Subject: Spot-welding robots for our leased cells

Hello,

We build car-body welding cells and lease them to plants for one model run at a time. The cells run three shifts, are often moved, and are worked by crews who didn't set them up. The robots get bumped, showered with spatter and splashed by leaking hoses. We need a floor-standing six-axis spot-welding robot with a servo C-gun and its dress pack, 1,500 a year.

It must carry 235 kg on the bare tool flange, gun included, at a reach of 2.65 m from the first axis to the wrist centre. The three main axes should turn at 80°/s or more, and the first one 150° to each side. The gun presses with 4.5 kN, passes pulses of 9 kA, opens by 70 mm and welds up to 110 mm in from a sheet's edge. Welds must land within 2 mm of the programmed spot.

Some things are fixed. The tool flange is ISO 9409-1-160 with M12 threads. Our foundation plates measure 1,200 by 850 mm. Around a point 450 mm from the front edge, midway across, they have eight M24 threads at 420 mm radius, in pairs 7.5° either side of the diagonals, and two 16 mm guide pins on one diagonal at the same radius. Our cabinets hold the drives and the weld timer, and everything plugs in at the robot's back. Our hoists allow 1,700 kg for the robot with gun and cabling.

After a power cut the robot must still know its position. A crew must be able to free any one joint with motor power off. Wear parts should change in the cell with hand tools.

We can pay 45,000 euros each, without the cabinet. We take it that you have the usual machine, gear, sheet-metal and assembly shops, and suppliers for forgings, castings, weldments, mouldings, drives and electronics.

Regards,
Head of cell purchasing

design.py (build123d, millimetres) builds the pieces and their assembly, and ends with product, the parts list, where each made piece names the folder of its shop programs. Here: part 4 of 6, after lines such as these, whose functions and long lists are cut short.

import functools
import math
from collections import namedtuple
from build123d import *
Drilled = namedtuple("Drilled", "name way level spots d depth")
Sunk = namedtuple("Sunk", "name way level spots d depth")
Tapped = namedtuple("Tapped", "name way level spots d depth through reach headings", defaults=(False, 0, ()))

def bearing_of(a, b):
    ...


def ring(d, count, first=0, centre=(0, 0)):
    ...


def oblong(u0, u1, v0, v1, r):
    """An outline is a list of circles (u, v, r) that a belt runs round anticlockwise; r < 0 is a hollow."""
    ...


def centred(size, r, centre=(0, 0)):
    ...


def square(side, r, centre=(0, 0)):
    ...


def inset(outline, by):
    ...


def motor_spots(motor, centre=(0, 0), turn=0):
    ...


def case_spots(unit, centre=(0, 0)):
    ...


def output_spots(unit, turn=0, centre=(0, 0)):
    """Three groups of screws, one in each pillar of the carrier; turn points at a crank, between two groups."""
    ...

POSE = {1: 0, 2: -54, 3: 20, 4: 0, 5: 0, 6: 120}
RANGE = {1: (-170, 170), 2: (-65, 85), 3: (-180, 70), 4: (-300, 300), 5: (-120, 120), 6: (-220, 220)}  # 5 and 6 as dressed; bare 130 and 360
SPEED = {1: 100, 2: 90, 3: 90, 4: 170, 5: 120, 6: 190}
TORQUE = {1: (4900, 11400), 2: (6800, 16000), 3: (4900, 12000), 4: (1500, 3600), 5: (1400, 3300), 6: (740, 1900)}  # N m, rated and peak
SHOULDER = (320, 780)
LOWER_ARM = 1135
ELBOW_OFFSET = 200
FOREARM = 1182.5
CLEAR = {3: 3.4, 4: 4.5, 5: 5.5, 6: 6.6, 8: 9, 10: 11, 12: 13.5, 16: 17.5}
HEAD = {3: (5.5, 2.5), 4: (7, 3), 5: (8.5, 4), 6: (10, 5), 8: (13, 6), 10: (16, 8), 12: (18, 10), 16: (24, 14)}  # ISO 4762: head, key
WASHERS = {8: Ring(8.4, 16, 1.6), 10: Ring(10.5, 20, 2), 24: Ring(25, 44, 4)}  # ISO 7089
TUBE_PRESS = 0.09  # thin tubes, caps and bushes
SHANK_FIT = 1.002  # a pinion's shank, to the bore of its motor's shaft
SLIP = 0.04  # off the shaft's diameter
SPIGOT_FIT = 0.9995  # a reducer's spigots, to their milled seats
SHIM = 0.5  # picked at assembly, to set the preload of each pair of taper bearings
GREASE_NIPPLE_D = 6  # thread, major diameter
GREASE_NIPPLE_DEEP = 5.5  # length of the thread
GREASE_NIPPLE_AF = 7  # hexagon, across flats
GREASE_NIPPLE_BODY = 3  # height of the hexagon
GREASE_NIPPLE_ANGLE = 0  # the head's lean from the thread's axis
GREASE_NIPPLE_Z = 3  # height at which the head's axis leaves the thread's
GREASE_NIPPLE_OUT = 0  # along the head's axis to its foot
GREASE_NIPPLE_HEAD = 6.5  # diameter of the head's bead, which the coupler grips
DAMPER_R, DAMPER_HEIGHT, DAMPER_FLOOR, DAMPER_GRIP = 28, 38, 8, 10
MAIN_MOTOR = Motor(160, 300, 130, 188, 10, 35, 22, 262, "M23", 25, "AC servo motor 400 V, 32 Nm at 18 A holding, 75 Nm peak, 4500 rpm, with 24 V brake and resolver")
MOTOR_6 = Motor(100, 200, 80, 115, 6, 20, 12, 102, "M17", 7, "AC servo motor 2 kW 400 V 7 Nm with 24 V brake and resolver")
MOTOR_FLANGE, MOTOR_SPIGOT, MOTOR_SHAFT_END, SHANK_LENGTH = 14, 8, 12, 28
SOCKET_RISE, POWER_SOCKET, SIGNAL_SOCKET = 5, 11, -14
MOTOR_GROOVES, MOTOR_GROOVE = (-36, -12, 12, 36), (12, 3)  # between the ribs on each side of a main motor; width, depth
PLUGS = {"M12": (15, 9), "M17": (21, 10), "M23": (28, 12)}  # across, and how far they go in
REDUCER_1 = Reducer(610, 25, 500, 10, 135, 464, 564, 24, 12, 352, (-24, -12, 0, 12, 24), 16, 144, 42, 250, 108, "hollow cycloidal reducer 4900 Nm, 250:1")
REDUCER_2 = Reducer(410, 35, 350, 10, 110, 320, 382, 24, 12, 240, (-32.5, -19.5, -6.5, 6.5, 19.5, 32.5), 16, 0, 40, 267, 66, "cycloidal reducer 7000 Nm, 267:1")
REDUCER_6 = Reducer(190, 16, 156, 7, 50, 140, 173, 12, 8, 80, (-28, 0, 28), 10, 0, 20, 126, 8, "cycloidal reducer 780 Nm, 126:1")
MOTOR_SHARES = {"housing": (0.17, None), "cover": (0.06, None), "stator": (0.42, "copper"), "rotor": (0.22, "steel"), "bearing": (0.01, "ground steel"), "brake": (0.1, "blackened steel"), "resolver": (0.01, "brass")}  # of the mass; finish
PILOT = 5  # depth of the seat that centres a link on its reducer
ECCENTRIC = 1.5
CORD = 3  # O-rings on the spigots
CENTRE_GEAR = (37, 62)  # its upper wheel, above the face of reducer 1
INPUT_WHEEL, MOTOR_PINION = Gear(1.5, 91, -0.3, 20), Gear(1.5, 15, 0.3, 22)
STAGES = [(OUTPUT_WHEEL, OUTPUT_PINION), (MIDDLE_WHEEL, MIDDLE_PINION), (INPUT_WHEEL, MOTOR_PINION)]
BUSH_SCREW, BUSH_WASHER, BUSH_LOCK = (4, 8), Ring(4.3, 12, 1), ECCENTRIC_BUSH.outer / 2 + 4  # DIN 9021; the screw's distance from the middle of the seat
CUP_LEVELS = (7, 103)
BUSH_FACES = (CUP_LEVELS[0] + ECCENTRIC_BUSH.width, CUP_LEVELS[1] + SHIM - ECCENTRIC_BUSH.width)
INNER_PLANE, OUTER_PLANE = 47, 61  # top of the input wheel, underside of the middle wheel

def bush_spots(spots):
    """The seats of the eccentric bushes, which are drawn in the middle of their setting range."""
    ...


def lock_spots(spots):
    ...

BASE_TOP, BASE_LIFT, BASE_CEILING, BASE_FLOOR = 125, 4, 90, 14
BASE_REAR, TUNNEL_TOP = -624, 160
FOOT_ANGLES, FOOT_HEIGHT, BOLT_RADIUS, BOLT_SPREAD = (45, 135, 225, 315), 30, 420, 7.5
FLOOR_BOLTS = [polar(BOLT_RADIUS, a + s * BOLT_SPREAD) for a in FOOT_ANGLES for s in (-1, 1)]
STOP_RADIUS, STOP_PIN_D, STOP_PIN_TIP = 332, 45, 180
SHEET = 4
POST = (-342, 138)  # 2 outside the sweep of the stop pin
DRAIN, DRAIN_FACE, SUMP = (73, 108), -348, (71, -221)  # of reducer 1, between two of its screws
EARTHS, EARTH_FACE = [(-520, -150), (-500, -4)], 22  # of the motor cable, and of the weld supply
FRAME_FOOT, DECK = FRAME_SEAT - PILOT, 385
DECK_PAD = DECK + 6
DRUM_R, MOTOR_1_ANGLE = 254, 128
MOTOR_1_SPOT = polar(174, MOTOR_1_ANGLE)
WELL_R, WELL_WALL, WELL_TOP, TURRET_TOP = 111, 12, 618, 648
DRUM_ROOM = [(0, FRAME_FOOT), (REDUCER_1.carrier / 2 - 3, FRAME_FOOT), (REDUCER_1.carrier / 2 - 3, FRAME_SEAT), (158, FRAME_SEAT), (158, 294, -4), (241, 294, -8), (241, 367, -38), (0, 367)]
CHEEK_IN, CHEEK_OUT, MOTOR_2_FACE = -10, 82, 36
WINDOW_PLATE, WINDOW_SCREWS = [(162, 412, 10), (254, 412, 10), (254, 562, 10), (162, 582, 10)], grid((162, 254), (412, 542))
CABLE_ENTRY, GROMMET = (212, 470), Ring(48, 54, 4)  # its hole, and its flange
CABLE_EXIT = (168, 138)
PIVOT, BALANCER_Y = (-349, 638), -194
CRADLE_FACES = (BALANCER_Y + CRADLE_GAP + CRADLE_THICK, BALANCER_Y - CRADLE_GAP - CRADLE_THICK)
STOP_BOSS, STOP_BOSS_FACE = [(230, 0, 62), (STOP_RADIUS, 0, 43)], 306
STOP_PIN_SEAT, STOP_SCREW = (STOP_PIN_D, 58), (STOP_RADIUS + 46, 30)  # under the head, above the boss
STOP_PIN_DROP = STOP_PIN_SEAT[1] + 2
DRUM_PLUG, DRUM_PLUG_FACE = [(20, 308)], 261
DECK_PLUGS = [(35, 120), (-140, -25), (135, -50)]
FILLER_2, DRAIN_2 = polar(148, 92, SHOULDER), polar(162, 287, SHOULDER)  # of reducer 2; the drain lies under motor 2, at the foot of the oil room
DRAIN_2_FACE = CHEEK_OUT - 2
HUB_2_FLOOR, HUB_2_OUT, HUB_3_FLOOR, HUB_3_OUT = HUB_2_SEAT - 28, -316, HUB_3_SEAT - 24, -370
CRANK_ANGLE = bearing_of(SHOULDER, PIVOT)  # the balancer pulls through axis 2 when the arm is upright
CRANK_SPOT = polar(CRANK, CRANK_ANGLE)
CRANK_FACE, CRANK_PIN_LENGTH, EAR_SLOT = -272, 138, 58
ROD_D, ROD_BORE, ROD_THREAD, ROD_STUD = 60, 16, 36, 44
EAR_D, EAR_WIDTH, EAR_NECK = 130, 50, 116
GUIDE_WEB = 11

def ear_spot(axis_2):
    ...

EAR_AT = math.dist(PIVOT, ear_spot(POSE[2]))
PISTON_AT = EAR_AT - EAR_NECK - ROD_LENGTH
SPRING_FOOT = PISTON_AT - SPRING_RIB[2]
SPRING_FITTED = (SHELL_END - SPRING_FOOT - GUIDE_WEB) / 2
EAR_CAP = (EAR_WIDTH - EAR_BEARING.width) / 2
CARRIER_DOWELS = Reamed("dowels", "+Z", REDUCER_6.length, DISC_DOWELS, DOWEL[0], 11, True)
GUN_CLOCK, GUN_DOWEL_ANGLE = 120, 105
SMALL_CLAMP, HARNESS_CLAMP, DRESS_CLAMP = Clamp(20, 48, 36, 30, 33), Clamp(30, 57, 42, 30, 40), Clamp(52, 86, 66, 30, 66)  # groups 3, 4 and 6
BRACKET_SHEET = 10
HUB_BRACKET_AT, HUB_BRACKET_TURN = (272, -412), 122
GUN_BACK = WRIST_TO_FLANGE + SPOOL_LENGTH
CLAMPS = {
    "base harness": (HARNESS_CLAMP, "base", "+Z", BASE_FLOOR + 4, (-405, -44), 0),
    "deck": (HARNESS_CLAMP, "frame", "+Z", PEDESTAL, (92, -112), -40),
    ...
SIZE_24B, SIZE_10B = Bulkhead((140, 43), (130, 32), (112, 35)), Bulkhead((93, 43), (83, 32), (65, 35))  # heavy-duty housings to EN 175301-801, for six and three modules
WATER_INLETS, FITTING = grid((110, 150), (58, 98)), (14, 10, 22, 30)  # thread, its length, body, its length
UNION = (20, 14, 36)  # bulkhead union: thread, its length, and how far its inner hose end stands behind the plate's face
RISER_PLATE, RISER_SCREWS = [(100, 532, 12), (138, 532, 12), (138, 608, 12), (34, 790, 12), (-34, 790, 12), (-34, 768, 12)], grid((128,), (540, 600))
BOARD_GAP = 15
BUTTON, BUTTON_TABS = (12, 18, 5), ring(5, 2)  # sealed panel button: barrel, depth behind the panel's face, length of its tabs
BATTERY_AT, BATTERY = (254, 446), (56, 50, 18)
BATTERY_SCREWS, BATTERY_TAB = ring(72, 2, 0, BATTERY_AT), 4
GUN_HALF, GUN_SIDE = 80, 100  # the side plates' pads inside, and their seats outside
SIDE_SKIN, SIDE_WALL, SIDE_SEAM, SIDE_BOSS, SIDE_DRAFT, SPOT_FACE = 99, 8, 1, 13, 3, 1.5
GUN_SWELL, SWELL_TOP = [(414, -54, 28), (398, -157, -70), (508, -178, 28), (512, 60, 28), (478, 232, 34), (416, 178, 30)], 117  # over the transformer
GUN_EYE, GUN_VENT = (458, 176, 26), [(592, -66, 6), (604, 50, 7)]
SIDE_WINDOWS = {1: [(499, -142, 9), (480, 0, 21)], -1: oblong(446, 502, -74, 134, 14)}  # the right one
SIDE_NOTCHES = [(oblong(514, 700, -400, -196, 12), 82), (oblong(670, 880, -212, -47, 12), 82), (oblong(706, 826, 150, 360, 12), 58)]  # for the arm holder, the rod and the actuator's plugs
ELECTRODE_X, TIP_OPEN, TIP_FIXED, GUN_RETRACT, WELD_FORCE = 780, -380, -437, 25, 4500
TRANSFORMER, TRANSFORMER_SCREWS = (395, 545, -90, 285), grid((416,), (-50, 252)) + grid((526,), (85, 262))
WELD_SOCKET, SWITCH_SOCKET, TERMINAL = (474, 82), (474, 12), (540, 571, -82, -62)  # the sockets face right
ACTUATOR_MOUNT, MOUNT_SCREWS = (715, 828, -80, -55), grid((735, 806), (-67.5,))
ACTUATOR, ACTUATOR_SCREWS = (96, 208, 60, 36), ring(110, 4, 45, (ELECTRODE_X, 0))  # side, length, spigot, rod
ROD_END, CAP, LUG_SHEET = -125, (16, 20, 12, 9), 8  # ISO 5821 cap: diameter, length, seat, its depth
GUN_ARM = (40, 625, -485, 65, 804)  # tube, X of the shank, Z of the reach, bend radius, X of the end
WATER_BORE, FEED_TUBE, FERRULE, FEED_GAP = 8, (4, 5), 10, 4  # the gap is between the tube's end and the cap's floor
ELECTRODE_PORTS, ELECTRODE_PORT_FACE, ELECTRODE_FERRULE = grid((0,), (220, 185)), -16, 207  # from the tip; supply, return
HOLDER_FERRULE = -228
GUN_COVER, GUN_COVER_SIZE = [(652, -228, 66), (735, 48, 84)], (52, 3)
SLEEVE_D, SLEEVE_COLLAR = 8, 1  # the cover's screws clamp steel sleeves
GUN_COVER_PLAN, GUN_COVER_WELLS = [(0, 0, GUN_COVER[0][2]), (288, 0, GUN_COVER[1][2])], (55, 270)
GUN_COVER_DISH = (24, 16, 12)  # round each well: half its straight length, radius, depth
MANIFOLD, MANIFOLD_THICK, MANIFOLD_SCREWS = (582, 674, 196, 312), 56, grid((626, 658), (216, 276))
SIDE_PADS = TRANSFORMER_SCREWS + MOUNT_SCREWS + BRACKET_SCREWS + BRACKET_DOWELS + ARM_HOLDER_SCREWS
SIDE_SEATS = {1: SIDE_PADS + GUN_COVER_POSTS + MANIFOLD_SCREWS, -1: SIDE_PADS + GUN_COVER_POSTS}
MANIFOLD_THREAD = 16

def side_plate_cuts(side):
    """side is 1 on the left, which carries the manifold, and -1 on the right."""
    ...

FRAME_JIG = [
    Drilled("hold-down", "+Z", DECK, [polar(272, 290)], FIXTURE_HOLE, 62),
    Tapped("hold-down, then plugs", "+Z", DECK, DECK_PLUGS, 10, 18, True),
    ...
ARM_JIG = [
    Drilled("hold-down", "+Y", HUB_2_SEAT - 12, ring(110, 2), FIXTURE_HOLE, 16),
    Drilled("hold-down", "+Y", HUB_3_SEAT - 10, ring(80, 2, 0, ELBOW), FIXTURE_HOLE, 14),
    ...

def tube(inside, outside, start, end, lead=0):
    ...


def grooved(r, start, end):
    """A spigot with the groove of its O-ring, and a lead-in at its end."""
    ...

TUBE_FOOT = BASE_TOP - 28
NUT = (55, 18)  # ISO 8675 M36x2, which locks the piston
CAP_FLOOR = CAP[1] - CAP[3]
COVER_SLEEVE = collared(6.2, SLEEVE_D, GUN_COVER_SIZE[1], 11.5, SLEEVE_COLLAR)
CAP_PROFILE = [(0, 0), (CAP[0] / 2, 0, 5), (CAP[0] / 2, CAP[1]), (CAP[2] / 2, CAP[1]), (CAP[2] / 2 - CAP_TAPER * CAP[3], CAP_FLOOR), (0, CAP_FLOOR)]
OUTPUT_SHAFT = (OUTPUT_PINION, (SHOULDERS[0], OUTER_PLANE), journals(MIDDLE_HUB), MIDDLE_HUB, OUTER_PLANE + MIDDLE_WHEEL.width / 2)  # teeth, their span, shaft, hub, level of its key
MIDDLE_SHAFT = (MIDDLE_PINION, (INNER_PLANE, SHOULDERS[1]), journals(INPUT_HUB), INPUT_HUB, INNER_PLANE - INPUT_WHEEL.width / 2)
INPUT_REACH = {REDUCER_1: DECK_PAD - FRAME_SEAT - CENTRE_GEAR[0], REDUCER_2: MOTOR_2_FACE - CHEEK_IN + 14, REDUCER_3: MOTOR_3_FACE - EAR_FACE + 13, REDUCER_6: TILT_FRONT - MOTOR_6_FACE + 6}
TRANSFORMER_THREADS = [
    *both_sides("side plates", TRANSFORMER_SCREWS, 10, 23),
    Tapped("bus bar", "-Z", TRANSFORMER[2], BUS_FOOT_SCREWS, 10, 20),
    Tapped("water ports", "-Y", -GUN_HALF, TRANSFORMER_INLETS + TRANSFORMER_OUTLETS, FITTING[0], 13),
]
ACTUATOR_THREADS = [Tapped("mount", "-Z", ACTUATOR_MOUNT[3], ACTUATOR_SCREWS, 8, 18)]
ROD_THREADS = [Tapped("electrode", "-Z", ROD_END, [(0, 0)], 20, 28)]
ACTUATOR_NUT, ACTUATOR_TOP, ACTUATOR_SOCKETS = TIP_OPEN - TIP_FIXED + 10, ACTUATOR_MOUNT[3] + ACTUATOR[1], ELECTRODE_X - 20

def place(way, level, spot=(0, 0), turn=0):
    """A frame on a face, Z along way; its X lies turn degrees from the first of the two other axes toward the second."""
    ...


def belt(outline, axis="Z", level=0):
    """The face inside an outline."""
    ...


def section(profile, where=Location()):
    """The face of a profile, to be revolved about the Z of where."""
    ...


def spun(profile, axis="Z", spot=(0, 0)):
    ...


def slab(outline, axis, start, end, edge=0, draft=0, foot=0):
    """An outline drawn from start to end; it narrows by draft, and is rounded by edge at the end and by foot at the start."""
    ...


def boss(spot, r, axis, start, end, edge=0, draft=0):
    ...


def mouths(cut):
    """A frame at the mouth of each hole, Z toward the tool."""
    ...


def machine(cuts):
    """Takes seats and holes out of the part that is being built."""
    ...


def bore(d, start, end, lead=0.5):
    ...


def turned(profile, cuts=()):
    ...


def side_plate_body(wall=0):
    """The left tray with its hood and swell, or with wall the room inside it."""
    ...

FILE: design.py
@functools.cache
def side_plate_forms(side):
    """The hollow tray of a side plate, and the room that the die's core fills. Both are drawn on the left, and mirrored for the right."""
    with BuildPart() as outside:
        add(side_plate_body())
        add([boss(GUN_EYE, GUN_EYE[2] + 12, "Y", SWELL_TOP - 4, SWELL_TOP + 6, 3, 12), slab(inset(GUN_VENT, -14), "Y", SIDE_SKIN - 2, SIDE_SKIN + 8, 4, 20)])
        add([boss(spot, SIDE_BOSS, "Y", GUN_HALF, GUN_SIDE + SPOT_FACE, 0, SIDE_DRAFT) for spot in SIDE_SEATS[side]])
        add(slab(oblong(GUN_BACK - 1, 900, -400, 400, 10), "Y", 0, 140, 0, 1.5), mode=Mode.INTERSECT)
    with BuildPart() as room:
        add([side_plate_body(SIDE_WALL), *(slab(outline, "Y", 0, floor, 4, SIDE_DRAFT) for outline, floor in SIDE_NOTCHES)])
        add([boss(spot, SIDE_BOSS, "Y", SIDE_SKIN - 2, GUN_HALF - SPOT_FACE, 0, SIDE_DRAFT) for spot in SIDE_PADS], mode=Mode.SUBTRACT)
        if side > 0:
            add([boss(spot, 10, "Y", SIDE_SKIN - 2, GUN_SIDE - MANIFOLD_THREAD, 2, SIDE_DRAFT) for spot in MANIFOLD_SCREWS], mode=Mode.SUBTRACT)
    with BuildPart() as tray:
        add(outside.part)
        add([room.part, *(slab(inset(window, -1), "Y", SWELL_TOP + 7, SIDE_SKIN - SIDE_WALL - 1, 0, SIDE_DRAFT) for window in (SIDE_WINDOWS[side], [GUN_EYE], inset(GUN_VENT, -1)))], mode=Mode.SUBTRACT)
    return [form if side > 0 else form.mirror(Plane.XZ) for form in (tray.part, outside.part & room.part)]


def side_plate(side):
    with BuildPart() as tray:
        add(side_plate_forms(side)[0])
        machine(side_plate_cuts(side))
    return tray.part


def make_side_plate():
    return side_plate(1)


def make_right_side_plate():
    return side_plate(-1)


def gun_cover_body(wall=0):
    (reach, r, deep), height = GUN_COVER_DISH, GUN_COVER_SIZE[0]
    dishes = [slab([(x - reach, 0, r + wall), (x + reach, 0, r + wall)], "Z", height, height - deep - wall, 3 + wall, 6) for x in GUN_COVER_WELLS]
    return slab(inset(GUN_COVER_PLAN, wall), "Z", 0, height - wall, 20 - wall, 6) - dishes


def make_gun_cover():
    height, wall = GUN_COVER_SIZE[0] - GUN_COVER_DISH[2], GUN_COVER_SIZE[1]
    with BuildPart() as cover:
        add(gun_cover_body())
        add(gun_cover_body(wall), mode=Mode.SUBTRACT)
        add([spun([(0, 0), (9, 0), (10.5, height - wall, wall / 2), (12.5, height - wall), (12.5, height - 1), (0, height - 1)], "Z", (x, 0)) for x in GUN_COVER_WELLS])
        add([spun([(0, 0), (SLEEVE_D / 2 + 0.1, 0), (SLEEVE_D / 2 + 0.15, wall), (6, wall), (7.5, height, 2), (11, height), (11, height + 1), (0, height + 1)], "Z", (x, 0)) for x in GUN_COVER_WELLS], mode=Mode.SUBTRACT)
    return cover.part


# ---- Bought parts
@functools.cache
def cap_screw(d, length):
    head, key = HEAD[d]
    with BuildPart() as screw:
        revolve(section([(0, -length), (d / 2, -length, -0.6), (d / 2, 0), (head / 2, 0), (head / 2, d, -d / 12), (0, d)]), Axis.Z)
        with BuildSketch(Plane.XY.offset(d)):
            RegularPolygon(key / 2, 6, major_radius=False)
        extrude(amount=-0.55 * d, mode=Mode.SUBTRACT)
    return screw.part


def hexagon(across, start, end, round_part=None, hole=0):
    with BuildPart() as piece:
        with BuildSketch(Plane.XY.offset(start)):
            RegularPolygon(across / 2, 6, major_radius=False)
        extrude(amount=end - start)
        if round_part:
            revolve(section(round_part), Axis.Z)
        if hole:
            Hole(hole / 2)
    return piece.part


def make_floor_bolt():
    return hexagon(36, 0, 15, tube(0, 24, -FOOT_HEIGHT - 2, 0))  # ISO 4017 M24x100; the length in the foundation left off


def flat_ring(size):
    return turned(tube(size.bore, size.outer, 0, size.width))


def make_piston_nut():
    return hexagon(NUT[0], 0, NUT[1], hole=ROD_THREAD)


def make_grease_nipple_nipple():
    lean = math.radians(GREASE_NIPPLE_ANGLE)
    along = (math.sin(lean), 0, math.cos(lean))
    with BuildPart() as nipple:
        Cylinder(GREASE_NIPPLE_D / 2, GREASE_NIPPLE_DEEP, align=(Align.CENTER, Align.CENTER, Align.MAX))
        chamfer(nipple.edges().group_by(Axis.Z)[0], 0.6)
        with BuildSketch():
            RegularPolygon(GREASE_NIPPLE_AF / 2, 6, major_radius=False, rotation=30)  # a flat faces +x
        extrude(amount=GREASE_NIPPLE_BODY)
        with BuildSketch(Plane(origin=(0, 0, GREASE_NIPPLE_Z), x_dir=(along[2], 0, -along[0]), z_dir=(0, -1, 0))):  # half the head
            f = GREASE_NIPPLE_OUT
            Polygon((0, 0), (3, 0), (3, f), (2.45, f + 1.4), (2.45, f + 2.8), (GREASE_NIPPLE_HEAD / 2, f + 3.8), (GREASE_NIPPLE_HEAD / 2, f + 4.9), (1.6, f + 7.5), (0, f + 7.5), align=None)
        revolve(axis=Axis((0, 0, GREASE_NIPPLE_Z), along))
        with Locations(Plane(origin=(0, 0, GREASE_NIPPLE_Z), x_dir=(along[2], 0, -along[0]), z_dir=along).offset(GREASE_NIPPLE_OUT + 7.5)):
            Cylinder(1, 1, mode=Mode.SUBTRACT)
            with Locations((0, 0, -0.9)):
                Sphere(0.9)  # the ball that closes it
        with Locations((0, 0, -GREASE_NIPPLE_DEEP)):
            Cylinder(1.25, GREASE_NIPPLE_DEEP + GREASE_NIPPLE_Z, align=(Align.CENTER, Align.CENTER, Align.MIN), mode=Mode.SUBTRACT)
    return nipple.part


def make_brake_button():
    barrel, depth, tab = BUTTON
    with BuildPart() as button:
        revolve(section([(0, -depth), (barrel / 2, -depth, -0.5), (barrel / 2, 0), (7, 0), (7, 1.5, -0.5), (4.5, 1.5), (4.5, 3.5, 0.8), (0, 3.5)]), Axis.Z)
        with Locations(*((u, v, -depth - tab / 2) for u, v in BUTTON_TABS)):
            Box(0.5, 2, tab)
    return button.part


def make_button_nut():
    return hexagon(14, 0, 3, hole=BUTTON[0])


def lock_nut(d):
    return hexagon(d + 5, 0, 5, hole=d)


def make_standoff():
    with BuildPart() as standoff:
        add(hexagon(5.5, 0, BOARD_GAP, [(0, -SHEET), (1.5, -SHEET), (1.5, 0), (0, 0)]))
        machine([Tapped("board screw", "+Z", BOARD_GAP, [(0, 0)], 3, 7, True)])
    return standoff.part


def make_cover_sleeve():
    return turned(COVER_SLEEVE)


def make_electrode_cap():
    return turned(CAP_PROFILE)


def ferrule(top):
    return tube(FEED_TUBE[0], WATER_BORE + TUBE_PRESS, top - FERRULE, top)


def make_straight_feed_tube():
    with BuildPart() as feed:
        revolve(section(tube(*FEED_TUBE, CAP_FLOOR + FEED_GAP, ELECTRODE_FERRULE - FERRULE)), Axis.Z)
        revolve(section(ferrule(ELECTRODE_FERRULE)), Axis.Z)
    return feed.part


def make_bent_feed_tube():
    _, x, z, radius, _ = GUN_ARM
    start, tight = HOLDER_FERRULE - FERRULE, 12
    with BuildPart() as feed:
        with BuildLine(Plane.XZ):
            FilletPolyline((x, start), (x, z), (x + 2 * radius, z), radius=radius)
            FilletPolyline((x + 2 * radius, z), (ELECTRODE_X, z), (ELECTRODE_X, TIP_FIXED - CAP_FLOOR - FEED_GAP), radius=tight)
        with BuildSketch(Plane.XY.offset(start)):
            with Locations((x, 0)):
                Circle(FEED_TUBE[1] / 2)
                Circle(FEED_TUBE[0] / 2, mode=Mode.SUBTRACT)
        sweep()
        add(spun(ferrule(HOLDER_FERRULE), "Z", (x, 0)))
    return feed.part


def screw_plug(d):
    with BuildPart() as plug:
        revolve(section([(0, -10), (d / 2, -10, -0.6), (d / 2, 0), (d / 2 + 2.5, 0), (d / 2 + 2.5, 4, -0.5), (0, 4)]), Axis.Z)
        with BuildSketch(Plane.XY.offset(4)):
            RegularPolygon(d / 4, 6, major_radius=False)
        extrude(amount=-7, mode=Mode.SUBTRACT)
    return plug.part


def dowel(d, length):
    return turned([(0, 0), (d / 2, 0, -0.8), (d / 2, length, -0.8), (0, length)])


def parallel_key(hub):
    with BuildPart() as key:
        with BuildSketch(Plane.YZ.offset(hub.bore / 2 - hub.key[3])):
            SlotOverall(hub.key[2] - 0.1, hub.key[0], rotation=90)
        extrude(amount=hub.key[1])
    return key.part


def o_ring(inside):
    with BuildPart() as seal:
        Torus((inside + CORD) / 2, CORD / 2)
    return seal.part


def scaled(size, profile):
    """A ring from a profile in fractions of its radial height and its width."""
    return turned([((size.bore + a * (size.outer - size.bore)) / 2, b * size.width) for a, b in profile])


@functools.cache
def cup(size):
    return scaled(size, [(0.62, 0), (0.95, 0), (1, 0.04), (1, 0.8), (0.84, 0.8)])


@functools.cache
def cone(size):
    """The inner ring, with its rollers as a band."""
    return scaled(size, [(0, 0.09), (0.3, 0.09), (0.3, 0.18), (0.651, 0.12), (0.827, 0.76), (0.42, 0.86), (0.42, 1), (0.05, 1), (0, 0.96)])


@functools.cache
def lip_seal(size):
    return scaled(size, [(0.25, 0), (1, 0), (1, 1), (0.8, 1), (0.8, 0.25), (0.4, 0.25), (0.35, 0.9), (0, 0.8), (0, 0.6)])


def spherical_outer_ring(size, sealed=False):
    lips = ([(0.25, 1), (0.25, 0.94), (0.735, 0.94)], [(0.735, 0.06), (0.25, 0.06), (0.25, 0)]) if sealed else ([(0.72, 1)], [(0.72, 0)])
    return scaled(size, [(1, 0), (1, 1), *lips[0], (0.8, 0.65), (0.8, 0.35), *lips[1]])


def spherical_inner_ring(size):
    return scaled(size, [(0, 0), (0.25, 0), (0.25, 0.1), (0.741, 0.1), (0.798, 0.35), (0.798, 0.65), (0.741, 0.9), (0.25, 0.9), (0.25, 1), (0, 1)])


def clamp_grip(size):
    """The height under the screws' heads."""
    return (size.high - 3) // 5 * 5 + 1


@functools.cache
def clamp(size):
    with BuildPart() as piece:
        extrude(belt(oblong(-size.long / 2, size.long / 2, -size.wide / 2, size.wide / 2, 6)), size.high, (0, 0, 1))
        add(bore(size.bore, -size.long / 2, size.long / 2, 1.5).moved(place("+X", 0, (0, size.high / 2))), mode=Mode.SUBTRACT)
        machine([Drilled("screws", "+Z", size.high, ring(size.pitch, 2, 90), CLEAR[6], size.high), Sunk("heads", "+Z", size.high, ring(size.pitch, 2, 90), 11, size.high - clamp_grip(size))])
    return piece.part


def grommet(bore, shank):
    """Its flange lies on z = 0; shank is its outside from the far end up."""
    return turned([(bore / 2, shank[0][1], -1), *shank, (GROMMET.bore / 2, 0), (GROMMET.outer / 2, 0), (GROMMET.outer / 2, GROMMET.width, 2), (bore / 2, GROMMET.width, -1)])


def make_entry_grommet():
    r = GROMMET.bore / 2
    return grommet(27, [(r - 1, -SHEET - 4), (r + 1.5, -SHEET), (r, -SHEET)])


def make_exit_grommet():
    r = GROMMET.bore / 2
    return grommet(22, [(r - 2, -16), (r + 1, -11), (r, -11), (r, -9), (r + 1, -5), (r, -5)])


def socket(way, level, spot, plug):
    """The gap round the insert of a socket, which takes the plug's shell."""
    across, depth = PLUGS[plug]
    add(spun(tube(across - 6, across, -depth, 0)).moved(place(way, level, spot)), mode=Mode.SUBTRACT)


def motor_sockets(way, level, height, plug):
    socket(way, level, (POWER_SOCKET, height), plug)
    socket(way, level, (SIGNAL_SOCKET, height), "M12")


def motor_shell(motor, start, end):
    """The square body, fluted at the corners so that a key reaches the flange screws."""
    with BuildPart() as shell:
        add(slab(square(motor.side, 0.14 * motor.side), "Z", start, end, 2))
        machine([Drilled("flutes", "+Z", start, ring(motor.circle + 8, 4, 45), HEAD[motor.screw][0] + 10, start - end)])
        if start > -motor.socket > end:
            add(slab(oblong(-25, 29, -motor.socket - 18, -motor.socket + 18, 5), "X", motor.side / 2 - 2, motor.side / 2 + SOCKET_RISE))
            motor_sockets("+X", motor.side / 2 + SOCKET_RISE, -motor.socket, motor.plug)
    return shell.part


@functools.cache
def motor_parts(motor):
    """A servo motor, shaft toward +Z from its flange."""
    room, shaft, wall = 0.44 * motor.side, motor.shaft / 2, -round(0.6 * motor.length)
    seat, end = shaft + 13, -motor.length
    with BuildPart() as housing:
        add(motor_shell(motor, -MOTOR_FLANGE, wall - 14))
        if motor == MAIN_MOTOR:
            with PolarLocations(motor.side / 2, 4):
                add([slab(centred((2 * MOTOR_GROOVE[1], MOTOR_GROOVE[0]), 2, (0, v)), "Z", -MOTOR_FLANGE, wall - 14) for v in MOTOR_GROOVES], mode=Mode.SUBTRACT)
        extrude(belt(square(motor.side, 0.15 * motor.side)), MOTOR_FLANGE, (0, 0, -1))
        add(spun([(0, 0), *grooved((motor.spigot - SLIP) / 2, 0, MOTOR_SPIGOT), (0, MOTOR_SPIGOT)]))
        add(spun([(0, 9), (shaft + 0.5, 9), (shaft + 0.5, -6), (seat, -6), (seat, -20), (room, -20), (room, wall), (seat, wall), (seat, wall - 14), (0, wall - 14)]), mode=Mode.SUBTRACT)
        machine([Drilled("screws", "+Z", 0, motor_spots(motor), CLEAR[motor.screw], MOTOR_FLANGE)])
    with BuildPart() as cover:
        add(motor_shell(motor, wall - 14, end))
        add(boss((0, 0), room, "Z", wall - 14, end + 5), mode=Mode.SUBTRACT)
        add(slab(square(motor.side + 20, 5), "Z", end + 12, end + 13.5) - boss((0, 0), room + 3, "Z", end, 0), mode=Mode.SUBTRACT)
    gap, disc, tail = 0.58 * room, wall - 32, end + 14
    return {
        "housing": housing.part,
        "cover": cover.part,
        "stator": turned([(gap, -38), (gap + 3, -38), (gap + 3, -24, 4), (room - 4, -24, 4), (room - 4, -38), (room, -38), (room, wall + 18), (room - 4, wall + 18), (room - 4, wall + 4, 4), (gap + 3, wall + 4, 4), (gap + 3, wall + 18), (gap, wall + 18)]),
        "rotor": turned([(0, MOTOR_SHAFT_END - SHANK_LENGTH - 1), (motor.shank / 2, MOTOR_SHAFT_END - SHANK_LENGTH - 1), (motor.shank / 2, MOTOR_SHAFT_END, -0.5), (shaft, MOTOR_SHAFT_END), (shaft, -20.1), (shaft + 3, -20.1), (shaft + 3, -38), (gap - 0.8, -38),
                         (gap - 0.8, wall + 18), (shaft + 3, wall + 18), (shaft + 3, wall + 0.1), (shaft, wall + 0.1), (shaft, disc + 8), (0.7 * room, disc + 8), (0.7 * room, disc + 2), (shaft, disc + 2), (shaft, tail), (0, tail)]),
        "bearing": turned(tube(motor.shaft + 0.06, 2 * seat, -20, -6)),
        "brake": turned([(shaft + 4, wall - 14), (0.9 * room, wall - 14), (0.9 * room, disc - 12), (shaft + 4, disc - 12), (shaft + 4, disc + 1.8), (0.75 * room, disc + 1.8), (0.75 * room, disc + 8.2), (shaft + 4, disc + 8.2)]),
        "resolver": turned([(shaft + 0.5, tail), (shaft + 16, tail), (shaft + 16, disc - 12), (shaft + 10, disc - 12), (shaft + 10, tail + 14), (shaft + 0.5, tail + 14)]),
    }


def motor_places(motor):
    return {"bearing": [Location(), Pos(0, 0, 6 - round(0.6 * motor.length))]}


def pillars(unit, start, end, play=0):
    """The three kidney-shaped posts of a carrier, or with play their windows in a disc."""
    with BuildPart() as posts:
        with BuildSketch(Plane.XY.offset(start)):
            for pillar in (60, 180, 300):
                arc = Edge.make_circle(unit.out_circle / 2, start_angle=pillar + unit.out_angles[0], end_angle=pillar + unit.out_angles[-1])
                SlotArc(arc, 1.7 * unit.out_screw + 2 * play)
        extrude(amount=end - start)
    return posts.part

def reducer_levels(unit):
    """Where the hold flange, the two discs and the output flange begin."""
    first, disc = round((0.2 if unit.bore else 0.32) * unit.length), round(0.15 * unit.length)
    return 0 if unit.bore else round(0.14 * unit.length), first, first + disc, first + 2 * disc


def crank_spots(unit):
    return ring(unit.carrier * (0.64 if unit.bore else 0.52), 3)


@functools.cache
def reducer_parts(unit):
    """A two-stage cycloidal reducer, output toward +Z from the face of its case. The hollow one is driven from the output side, through a centre gear."""
    r, top, cranks, (hold, first, second, flange) = unit.carrier / 2, unit.length, crank_spots(unit), reducer_levels(unit)
    race, pins, wide, journal = 0.88 * r, 0.93 * r, round(0.13 * top), 0.05 * r
    sun = 0.45 * r if unit.bore else unit.pinion / 2
    planet, middle = cranks[0][0] - sun - 0.5, unit.bore / 2 or 0.2 * r
    gears = (top - 24, top - 6) if unit.bore else (0, hold - 1)
    with BuildPart() as case:
        add(spun([(r, -unit.spigot), *grooved(unit.body * SPIGOT_FIT / 2, 0, -unit.spigot)[::-1], (unit.flange / 2, 0, -1), (unit.flange / 2, unit.thick, -2), (unit.body / 2, unit.thick), (unit.body / 2, top - PILOT - 3, -2),
                  (r, top - PILOT - 3), (r, flange), (pins, flange), (pins, first), (r, first)]))
        with PolarLocations(0, unit.count):
            add(slab([(unit.body / 2 - 3, unit.thick - 4, 2), (unit.flange / 2 - 5, unit.thick - 1, 2), (unit.body / 2 - 3, 0.52 * top, 2)], "Y", -0.025 * unit.body, 0.025 * unit.body))
        machine([Drilled("screws", "+Z", unit.thick, case_spots(unit), CLEAR[unit.screw], unit.thick)])
    with BuildPart() as carrier:
        add([pillars(unit, first, flange),
             spun([(middle, hold), (r - 1, hold), (r - 1, first - wide - 0.05), (race - 0.03, first - wide - 0.05), (race - 0.03, first), (middle, first)]),
             spun([(middle, flange), (race - 0.03, flange), (race - 0.03, flange + wide + 0.05), (r * SPIGOT_FIT, flange + wide + 0.05), (r * SPIGOT_FIT, top, -1), (unit.bore / 2, top), (unit.bore / 2, flange + 5), (middle + 1, flange + 5)])])
        add([boss(spot, journal, "Z", hold, gears[0] if unit.bore else flange + wide) for spot in cranks], mode=Mode.SUBTRACT)
        if unit.bore:
            add([boss(spot, size + 2, "Z", gears[0] - 1, top) for spot, size in zip([(0, 0), *cranks], (sun, planet, planet, planet))], mode=Mode.SUBTRACT)
            machine([Drilled("screws", "-Z", 0, output_spots(unit), CLEAR[unit.out_screw], top), Sunk("heads", "-Z", 0, output_spots(unit), 25, 16)])
        else:
            machine([Tapped("screws", "+Z", top, output_spots(unit), unit.out_screw, 1.7 * unit.out_screw, True)])
        if unit is REDUCER_6:
            machine([CARRIER_DOWELS])
    with BuildPart() as disc:
        add(spun(tube(2 * middle + 4, 2 * (pins - ECCENTRIC) - 0.4, 0.3, second - first - 0.3), "Z", (ECCENTRIC, 0)))
        add(pillars(unit, 0, top, ECCENTRIC), mode=Mode.SUBTRACT)
        add([boss((x + ECCENTRIC, y), journal + 2, "Z", 0, top) for x, y in cranks], mode=Mode.SUBTRACT)
    with BuildPart() as crank:
        add([boss((0, 0), journal, "Z", *((hold, gears[0]) if unit.bore else (gears[1], flange + wide))), boss((0, 0), planet, "Z", *gears)])
    shank = MOTOR_6.shank if unit is REDUCER_6 else MAIN_MOTOR.shank
    reach = INPUT_REACH[unit]
    parts = {"case": case.part, "carrier": carrier.part, "disc": disc.part, "crank": crank.part, "bearing": turned(tube(2 * race, 2 * r, 0, wide)),
             "input gear": turned([(0, MOTOR_SHAFT_END - SHANK_LENGTH), (shank * SHANK_FIT / 2, MOTOR_SHAFT_END - SHANK_LENGTH, -1), (shank * SHANK_FIT / 2, MOTOR_SHAFT_END), (unit.pinion / 2, MOTOR_SHAFT_END), (unit.pinion / 2, reach, -1), (0, reach)])}
    if unit.bore:
        wheel = math.hypot(*MOTOR_1_SPOT) - unit.pinion / 2 - 0.5
        parts["centre gear"] = turned([(middle, gears[0] - 1), (sun, gears[0] - 1), (sun, gears[1]), (middle + 12, gears[1]), (middle + 12, top + CENTRE_GEAR[0]), (wheel, top + CENTRE_GEAR[0]), (wheel, top + CENTRE_GEAR[1]), (middle, top + CENTRE_GEAR[1])])
    return parts


def reducer_places(unit):
    _, first, second, flange = reducer_levels(unit)
    return {"disc": [Pos(0, 0, first), Pos(0, 0, second) * Rot(0, 0, 120)], "crank": [Pos(*spot) for spot in crank_spots(unit)], "bearing": [Pos(0, 0, first - round(0.13 * unit.length)), Pos(0, 0, flange)]}


def heavy_inlet(size):
    with BuildPart() as inlet:
        add([slab(centred(size.flange, 4), "Z", 0, 5), slab(inset(centred(size.cutout, 4), 0.3), "Z", -22, 28)])
        add(slab(inset(centred(size.cutout, 5), 3), "Z", 10, 28), mode=Mode.SUBTRACT)
        machine([Drilled("screws", "+Z", 5, centred(size.screws, 0), CLEAR[4], 5)])
    return inlet.part


def round_inlet(d):
    return turned([(0, -16), (d / 2, -16, -0.5), (d / 2, 0), (d / 2 + 3, 0), (d / 2 + 3, 4), (d / 2, 4), (d / 2, 20), (d / 2 - 2, 20), (d / 2 - 2, 8), (0, 8)])


@functools.cache
def make_hose_fitting():
    thread, depth, body, length = FITTING
    return hexagon(body - 3, 0, 8, [(0, -depth), (thread / 2, -depth, -0.6), (thread / 2, 0), (body / 2 - 2, 0), (body / 2 - 2, length, -1), (0, length)], 8)


def make_bulkhead_union():
    (thread, depth, inner), r, outer = UNION, FITTING[2] / 2 - 2, FITTING[3]
    return hexagon(27, 0, 8, [(0, -inner), (r, -inner, -1), (r, -depth), (thread / 2, -depth, -0.6), (thread / 2, 0), (r, 0), (r, outer, -1), (0, outer)], 8)


def make_battery():
    wide, high, thick = BATTERY
    with BuildPart() as battery:
        add([slab(oblong(-wide / 2, wide / 2, -high / 2, high / 2, 4), "Z", 0, thick, 3), slab(oblong(-42, 42, -7, 7, 3), "Z", 0, BATTERY_TAB)])
        machine([Drilled("screws", "+Z", BATTERY_TAB, ring(72, 2), CLEAR[4], BATTERY_TAB)])
    return battery.part


def make_transformer():
    with BuildPart() as transformer:
        add(slab(oblong(*TRANSFORMER, 8), "Y", -GUN_HALF, GUN_HALF))
        add([slab(centred(size[::-1], 4, WELD_SOCKET), "Y", -GUN_HALF, -GUN_HALF - high) for size, high in ((SIZE_10B.flange, 5), (SIZE_10B.cutout, 28))])
        add([boss(SWITCH_SOCKET, 10, "Y", -GUN_HALF, -GUN_HALF - 28), slab(oblong(*TERMINAL, 2), "Y", -65, 65)])
        machine(TRANSFORMER_THREADS)
        socket("-Y", -GUN_HALF - 28, SWITCH_SOCKET, "M12")
    return transformer.part


def make_actuator():
    side, length, spigot, rod = ACTUATOR
    foot, centre = ACTUATOR_MOUNT[3], (ELECTRODE_X, 0)
    with BuildPart() as actuator:
        add([slab(square(side, 10, centre), "Z", foot, foot + 30, 3), slab(square(side - 6, 24, centre), "Z", foot, foot + length - 60), slab(square(side, 16, centre), "Z", foot + length - 60, foot + length, 8, 0, 2)])
        add(boss(centre, (spigot - SLIP) / 2, "Z", foot, foot - 20, 1))
        add(spun([(0, foot - 20), (rod / 2 + 0.04, foot - 20), (rod / 2 + 0.04, 0), (32, 0), (32, ACTUATOR_NUT + 40 + GUN_RETRACT), (0, ACTUATOR_NUT + 40 + GUN_RETRACT)], "Z", centre), mode=Mode.SUBTRACT)
        machine(ACTUATOR_THREADS)
        for y, plug in ((POWER_SOCKET, "M17"), (SIGNAL_SOCKET, "M12")):
            socket("+Z", ACTUATOR_TOP, (ACTUATOR_SOCKETS, y), plug)
    return actuator.part


def make_actuator_rod():
    r = ACTUATOR[3] / 2
    return turned([(0, ROD_END), (r, ROD_END, -1), (r, ACTUATOR_NUT), (31.9, ACTUATOR_NUT), (31.9, ACTUATOR_NUT + 40), (0, ACTUATOR_NUT + 40)], ROD_THREADS)


L0 = Rot(0, 0, 180)
L1 = L0 * Rot(0, 0, POSE[1])
L2 = L1 * Pos(SHOULDER[0], 0, SHOULDER[1]) * Rot(0, POSE[2], 0)
L3 = L2 * Pos(0, 0, LOWER_ARM) * Rot(0, POSE[3], 0)
L4 = L3 * Pos(0, 0, ELBOW_OFFSET) * Rot(POSE[4], 0, 0)
LW = L4 * Pos(FOREARM, 0, 0)
L5 = LW * Rot(0, POSE[5], 0)
L6 = L5 * Rot(POSE[6], 0, 0)
LG = L6 * Rot(-GUN_CLOCK, 0, 0)
LB = L1 * Pos(PIVOT[0], BALANCER_Y, PIVOT[1]) * Rot(0, -bearing_of(PIVOT, ear_spot(POSE[2])), 0)
LE = LB * Pos(EAR_AT, 0, 0)
LH = L1 * place("+Z", DECK, HUB_BRACKET_AT, HUB_BRACKET_TURN)
FLIP = Rot(180, 0, 0)
PLACES = {}  # piece: [(body, location), ...]
SCREWS = {}  # piece: (thread, length)


def mount(piece, body, *locations):
    """Notes where copies of a piece stand, and gives their names."""
    known = PLACES.setdefault(piece, [])
    known += [(body, location) for location in locations]
    return [f"{piece}-{k + 1}" for k in range(len(known) - len(locations), len(known))]


def screwed(piece, size, body, frame, way, level, spots):
    SCREWS[piece] = size
    return mount(piece, body, *(frame * place(way, level, spot) for spot in spots))


def where(copy):
    piece, _, number = copy.rpartition("-")
    return PLACES[piece][int(number) - 1][1]


def placed(piece, shape):
    return [location * shape for _, location in PLACES[piece]]


def at(frame, *xyz):
    return [round(v, 3) for v in (frame * Pos(*xyz)).position]


def toward(frame, *xyz):
    return [round(v, 6) for v in ((frame * Pos(*xyz)).position - frame.position).normalized()]


def put(copies, way=1, travel=120):
    """A step of assembly. The copies come from way, or from that side of their own Z."""
    return {"put": copies, "from": way if isinstance(way, list) else toward(where(copies[0]), 0, 0, way), "travel": travel}


def slipped_in(copies, lift, frame, axis):
    """Screws whose heads don't pass an overhang that a driver's bit passes: each comes in sideways, toward the axis, and then goes down its hole."""
    steps, line = [], Vector(toward(frame, *axis))
    for copy in copies:
        up, away = Vector(toward(where(copy), 0, 0, 1)) * lift, where(copy).position - frame.position
        steps.append({"put": [copy], "path": [list(up), list(up + (away - line * away.dot(line)).normalized() * 450)]})
    return steps


def group(name, steps, way, travel=300):
    """A sub-assembly that is built aside and then fitted."""
    return [{"group": name, "steps": steps}, {"put": ["@" + name], "from": way, "travel": travel}]


JOINS, JOINTS, COUPLES, DRIVES, SOCKETS = [], [], [], [], {}


def pressed(copies, seat, way=1, travel=120):
    JOINS.extend([copy, seat[0], "press"] for copy in copies)
    return put(copies, way, travel)


def hinge(name, on, moves, frame, axis=(0, 0, 1), **more):
    JOINTS.append({"name": name, "type": "hinge", "on": on, "moves": moves, "at": at(frame, 0, 0, 0), "axis": toward(frame, *axis), **more})


AXES = {1: ("base", "frame", L1, (0, 0, 1)), 2: ("frame", "lower arm", L2, (0, 1, 0)), 3: ("lower arm", "arm housing", L3, (0, 1, 0)),
        4: ("arm housing", "forearm", L4, (1, 0, 0)), 5: ("forearm", "tilt", L5, (0, 1, 0)), 6: ("tilt", "flange", L6, (1, 0, 0))}
for number, row in AXES.items():
    hinge(f"axis {number}", *row, range=[end - POSE[number] for end in RANGE[number]])  # the controller's limits; on axes 1, 2, 3 and 5 a stop lies beyond them


def sense(axis, frame):
    """1 if the frame's Z points the way of the axis, else -1."""
    return round(Vector(toward(frame, 0, 0, 1)).dot(Vector(toward(AXES[axis][2], *AXES[axis][3]))))


def fit_motor(axis, name, motor, body, frame, pinion, turn=0):
    """Fits the pinion into the shaft, lays the O-ring in and screws the motor on."""
    rotor = f"rotor {axis}"
    parts = {part: mount(f"{name} {part}", rotor if part == "rotor" else body, *(frame * p for p in motor_places(motor).get(part, [Location()]))) for part in MOTOR_SHARES}
    gear = mount(pinion, rotor, frame * Rot(0, 0, turn))  # chilled and shrunk in, which spares the motor's bearings; joined as a press fit
    seal = mount(f"O-ring {motor.spigot}", body, frame * Pos(0, 0, MOTOR_SPIGOT / 2 - 0.4))
    screws = screwed(f"{name} screw", (motor.screw, 5 * math.ceil((MOTOR_FLANGE + motor.screw) / 5)), body, frame, "-Z", -MOTOR_FLANGE, motor_spots(motor))
    hinge(rotor, body, rotor, frame)
    DRIVES.append({"joint": f"axis {axis}", "by": parts["stator"] + parts["rotor"], "rated": TORQUE[axis][0], "peak": TORQUE[axis][1], "speed": SPEED[axis], "brake": True})
    SOCKETS[axis] = (parts["cover" if motor.socket > 0.7 * motor.length else "housing"][0], frame * Pos(motor.side / 2 + SOCKET_RISE, 0, -motor.socket), motor.plug)
    return [*group(f"motor {axis}", [put(sum(parts.values(), [])), pressed(gear, parts["rotor"]), put(seal)], toward(frame, 0, 0, -1), 350), put(screws, travel=motor.length + 40)]


def fit_reducer(axis, unit, case, carrier):
    """case and carrier: the body that each is screwed to, and its frame."""
    name, copies = f"Reducer {axis}", []
    for part in ["case", "carrier", "bearing", "disc", "crank"] + ["centre gear"] * bool(unit.bore):
        body, frame = case if part in ("case", "bearing") else carrier
        copies += mount(f"{name} {part}", body, *(frame * p for p in reducer_places(unit).get(part, [Location()])))
    seal = mount(f"O-ring {unit.body}", case[0], case[1] * Pos(0, 0, 0.4 - unit.spigot / 2))
    COUPLES.append({"follows": f"rotor {axis}", "drive": f"axis {axis}", "ratio": unit.ratio, "between": [f"{name} input gear-1", f"{name} {'centre gear' if unit.bore else 'crank'}-1"], "unit": True})
    return [put(copies), put(seal, -1)]


def case_screws(axis, unit, length, case):
    return put(screwed(f"Reducer {axis} case screw", (unit.screw, length), *case, "+Z", unit.thick, case_spots(unit)), travel=length + 20)


def tooth_turns(spots):
    """How far each shaft of a spur train is turned, so that its teeth lie in the gaps of the wheel before."""
    turns = [0]
    for (wheel, pinion), a, b in zip(STAGES, spots, spots[1:]):
        turns.append(bearing_of(a, b) + 180 + (180 + (bearing_of(a, b) - turns[-1]) * wheel.teeth) / pinion.teeth)
    return turns


def fit_bush(body, bush, bearing_cup, lock):
    """The cup is pressed into its bush at the bench; the two slip into the seat, and are clamped."""
    return [*group(f"{bush[0]} with its cup", [put(bush), pressed(bearing_cup, bush)], toward(lock, 0, 0, 1), 120), put(mount("Bush washer", body, lock)),
            put(screwed("Bush screw", BUSH_SCREW, body, lock, "+Z", BUSH_WASHER.width, [(0, 0)]))]


def fit_train(axis, body, frame, way, level, spots, wheel):
    """The two countershafts, whose wheels and cones are pressed on at the bench, and which go in together, in mesh: the steps before the output wheel, those after it, and those for the cover."""
    first, shafts, cover_steps, before, turns = [], [], [], f"axis {axis}", tooth_turns(spots)
    for k, (shaft_name, wheel_name, shaft_size, wheel_level) in enumerate((("Output pinion", "Middle wheel", OUTPUT_SHAFT, OUTER_PLANE), ("Middle pinion", "Input wheel", MIDDLE_SHAFT, INNER_PLANE - INPUT_WHEEL.width)), 1):
        name, own = f"countershaft {axis}.{k}", frame * place(way, level(0), spots[k], turns[k])
        seats = [own * Pos(0, 0, CUP_LEVELS[0]), own * Pos(0, 0, CUP_LEVELS[1]) * FLIP]
        shaft, key = mount(shaft_name, name, own), mount(f"{wheel_name} key", name, own * Pos(0, 0, shaft_size[4]))
        bore_at = frame * place(way, level(0), bush_spots(spots)[k - 1], bearing_of(bush_spots(spots)[k - 1], spots[k]))
        bushes = mount("Eccentric bush", body, bore_at * Pos(0, 0, CUP_LEVELS[0]), bore_at * Pos(0, 0, CUP_LEVELS[1] + SHIM) * FLIP)
        cups, cones = mount("Shaft bearing cup", body, *seats), mount("Shaft bearing cone", name, *seats)
        hinge(name, body, name, own)
        COUPLES.append({"follows": name, "drive": before, "ratio": -STAGES[k - 1][0].teeth / STAGES[k - 1][1].teeth * (sense(axis, own) if k == 1 else 1), "between": shaft + wheel})
        wheel, before = mount(wheel_name, name, own * Pos(0, 0, wheel_level)), name
        bench = [put(shaft), put(key, toward(own, 1, 0, 0)), pressed(wheel, shaft, 1 if k == 1 else -1), pressed(cones[:1], shaft, -1), pressed(cones[1:], shaft, -1)]
        shafts += group(name, bench, toward(frame * place(way, 0, turn=bearing_of(*spots[1:3])), 1, 0, 0), 200)
        locks = [frame * place(way, level(face), lock_spots(spots)[k - 1]) for face in BUSH_FACES]
        first += fit_bush(body, bushes[:1], cups[:1], locks[0])
        cover_steps += [put(mount("Shaft shim", body, seats[1] * Pos(0, 0, -SHIM))), *fit_bush(body, bushes[1:], cups[1:], locks[1] * FLIP)]
    COUPLES.append({"follows": f"rotor {axis}", "drive": before, "ratio": -INPUT_WHEEL.teeth / MOTOR_PINION.teeth, "between": [f"Motor pinion-{axis - 3}", *wheel]})
    return first, group(f"countershafts {axis}", shafts, toward(own, 0, 0, 1)), cover_steps


def fit_dampers(body, frame, cuts):
    steps = []
    for seat in (frame * mouth for cut in cuts if cut.name == "dampers" for mouth in mouths(cut)):
        steps += [put(mount("Damper", body, seat), travel=60), put(mount("Damper sleeve", body, seat * Pos(0, 0, DAMPER_FLOOR)), travel=60),
                  put(screwed("Damper screw", (8, 25), body, seat, "+Z", DAMPER_GRIP, [(0, 0)]), travel=70)]
    return steps


def fit_nipples(body, frame, cuts):
    return put(mount("Grease nipple", body, *(frame * mouth for mouth in mouths(named(cuts, "grease nipples")))), travel=30)


def fit_plugs(body, frame, way, level, spots, piece="Oil plug"):
    return put(mount(piece, body, *(frame * place(way, level, spot) for spot in spots)), travel=30)


def fit_dowels(body, frame, cut, seat):
    return pressed(mount("Dowel", body, *(frame * place(cut.way, cut.level, spot) * Pos(0, 0, 1 - cut.depth) for spot in cut.spots)), seat, travel=40)


def named(cuts, name):
    return next(cut for cut in cuts if cut.name == name)


LINKS = {"base": ("base", L0), "frame": ("frame", L1), "hub bracket": ("frame", LH), "riser plate": ("frame", L1), "mast": ("frame", L1), "lower arm": ("lower arm", L2), "arm housing": ("arm housing", L3),
         "elbow bracket": ("arm housing", L3), "housing cover": ("arm housing", L3), "forearm": ("forearm", L4), "cable cover": ("forearm", LW), "gun bracket": ("flange", LG)}
CLAMP_NAMES = {SMALL_CLAMP: "Small clamp", HARNESS_CLAMP: "Harness clamp", DRESS_CLAMP: "Dress clamp"}
HOLDS = {}


def fit_clamps(*names, side=1):
    steps = []
    for name in names:
        size, link, way, level, spot, turn = CLAMPS[name]
        body, frame = LINKS[link][0], LINKS[link][1] * place(way, level, spot, turn)
        copy = mount(CLAMP_NAMES[size], body, frame)  # both halves as one; the upper goes on after the cables
        HOLDS[name] = {"by": copy[0], "at": at(frame, 0, 0, size.high / 2), "along": toward(frame, 1, 0, 0)}
        steps += [put(copy, side, 200), put(screwed(CLAMP_NAMES[size] + " screw", (6, clamp_grip(size) + 9), body, frame, "+Z", clamp_grip(size), ring(size.pitch, 2, 90)))]
    return steps


def fit_grommet(name, own, seat):
    copy = mount(f"{name.capitalize()} grommet", "frame", own)
    HOLDS[name] = {"by": copy[0], "at": at(own, 0, 0, -SHEET / 2), "along": toward(own, 0, 0, 1)}
    return pressed(copy, seat, travel=30)


# ---- Base and frame
base, frame = mount("Base", "base", L0), mount("Frame", "frame", L1)
floor_bolts = mount("Floor bolt", "base", *(L0 * place("+Z", FOOT_HEIGHT + 2, spot) for spot in FLOOR_BOLTS))
case_1, case_2 = ("base", L0 * Pos(0, 0, BASE_TOP)), ("frame", L1 * place("-Y", CHEEK_IN, SHOULDER))
BASE_STEPS = [
    {"put": base},
    put(mount("Floor washer", "base", *(L0 * place("+Z", FOOT_HEIGHT - 2, spot) for spot in FLOOR_BOLTS))),
    put(floor_bolts, travel=200),
    pressed(mount("Cable tube", "base", L0 * Pos(0, 0, TUBE_FOOT)), base),
    fit_plugs("base", L0, "-Y", DRAIN_FACE, [DRAIN]),
    put(mount("Earth washer", "base", *(L0 * place("+Z", EARTH_FACE, spot) for spot in EARTHS)), travel=200),
    put(screwed("Earth screw", (8, 16), "base", L0, "+Z", EARTH_FACE + WASHERS[8].width, EARTHS), travel=200),
    *fit_clamps("base harness", "base dress"),
    *group("frame", [
        put(frame),
        pressed(mount("Tube seal", "frame", L1 * place("-Z", DRUM_ROOM[-1][1] + 13)), frame, travel=150),
        *group("reducer 1", fit_reducer(1, REDUCER_1, case_1, ("frame", L1 * Pos(0, 0, BASE_TOP))), [0, 0, -1]),
        put(screwed("Reducer 1 output screw", (16, 140), "frame", L1, "-Z", BASE_TOP + 16, output_spots(REDUCER_1)), travel=200),
    ], [0, 0, 1], 400),
    *slipped_in(case_screws(1, REDUCER_1, 45, case_1)["put"], 110, L0, (0, 0, 1)),
    {"put": mount("Stop pin", "frame", L1 * Pos(STOP_RADIUS, 0, STOP_BOSS_FACE)), "path": [[0, 0, -STOP_PIN_DROP], [*(250 * v for v in toward(L1, 1, 0, 0)[:2]), -STOP_PIN_DROP]]},  # until it is in, the frame turns all round
    put(screwed("Stop pin screw", (10, 50), "frame", L1, "+X", STOP_SCREW[0], [(0, STOP_BOSS_FACE + STOP_SCREW[1])])),
    put(mount("Calibration post", "base", L0 * place("+Z", TUNNEL_TOP, POST)), travel=30),
    *fit_motor(1, "Main motor", MAIN_MOTOR, "frame", L1 * place("-Z", DECK_PAD, MOTOR_1_SPOT, MOTOR_1_ANGLE - 90), "Reducer 1 input gear"),
    fit_plugs("frame", L1, "+Z", DECK, named(FRAME_JIG, "oil plug").spots),
    fit_plugs("frame", L1, "+Z", DECK, DECK_PLUGS, "Small plug"),
    fit_plugs("frame", L1, "+Y", MOTOR_2_FACE - 4, [FILLER_2]),
    fit_plugs("frame", L1, "+Y", DRAIN_2_FACE, [DRAIN_2]),
    fit_plugs("frame", L1, "+Y", DRUM_PLUG_FACE, DRUM_PLUG),
    *fit_clamps("deck"),
    *group("riser", [put(mount("Riser plate", "frame", L1 * place("-Y", CHEEK_IN + 4))), *fit_clamps("riser")], toward(L1, -1, -0.3, 0), 200),
    put(screwed("Bracket screw", (8, 20), "frame", L1, "-Y", CHEEK_IN + 4 - BRACKET_SHEET, RISER_SCREWS)),
    put(mount("Window plate", "frame", L1 * place("-Y", CHEEK_IN + 4))),
    put(screwed("Cover screw", (6, 12), "frame", L1, "-Y", CHEEK_IN + 4 - SHEET, WINDOW_SCREWS)),
    fit_grommet("entry", L1 * place("-Y", CHEEK_IN + 4 - SHEET, CABLE_ENTRY), ["Window plate-1"]),
    fit_grommet("exit", L1 * place("+Z", TURRET_TOP, CABLE_EXIT), frame),
    *group("reducer 2", fit_reducer(2, REDUCER_2, case_2, ("lower arm", L2 * place("-Y", CHEEK_IN, turn=CRANK_ANGLE))), toward(L1, 0, -1, 0)),
    case_screws(2, REDUCER_2, 55, case_2),
]

# ---- Lower arm and balancer
arm, shell, ear = mount("Lower arm", "lower arm", L2), mount("Balancer shell", "balancer", LB), mount("Balancer ear", "balancer rod", LE)
ear_cap = mount("Ear cap", "balancer rod", LE * place("+Y", EAR_WIDTH / 2 - EAR_CAP))
piston_frame, guide_at = LB * place("+X", PISTON_AT), SPRING_FOOT + SPRING_FITTED + GUIDE_WEB / 2
spring_seats = [("balancer rod", SPRING_FOOT, "spring guide"), ("spring guide", guide_at + GUIDE_WEB / 2, "balancer")]
springs = [[mount(f"{name} spring", "spring guide", LB * place("+X", x))[0] for name in ("Outer", "Inner", "Core")] for _, x, _ in spring_seats]
pivot_pins = mount("Pivot pin", "frame", L1 * place("-Y", CRADLE_FACES[0], PIVOT), L1 * place("+Y", CRADLE_FACES[1], PIVOT))
crank_pin = mount("Crank pin", "lower arm", L2 * place("+Y", CRANK_FACE, CRANK_SPOT))


def fit_pivot_bearing(own, body, seat, pin_body, pin, name="Pivot"):
    outer, inner = mount(f"{name} bearing outer ring", body, own), mount(f"{name} bearing inner ring", pin_body, own)
    JOINS.extend([[*outer, *seat, "press"], [*inner, pin, "press"]])
    return put(outer + inner)


ARM_STEPS = [
    *group("lower arm", [
        put(arm),
        *fit_dampers("lower arm", L2, ARM_JIG),
        *fit_clamps("arm inside low", "arm inside high", "arm low", "arm high"),
    ], toward(L1, 0, -1, 0)),
    put(screwed("Reducer 2 output screw", (16, 50), "lower arm", L2, "-Y", HUB_2_FLOOR + 2, output_spots(REDUCER_2, CRANK_ANGLE)), travel=250),
    *fit_motor(2, "Main motor", MAIN_MOTOR, "frame", L1 * place("-Y", MOTOR_2_FACE, SHOULDER, 180), "Reducer 2 input gear"),
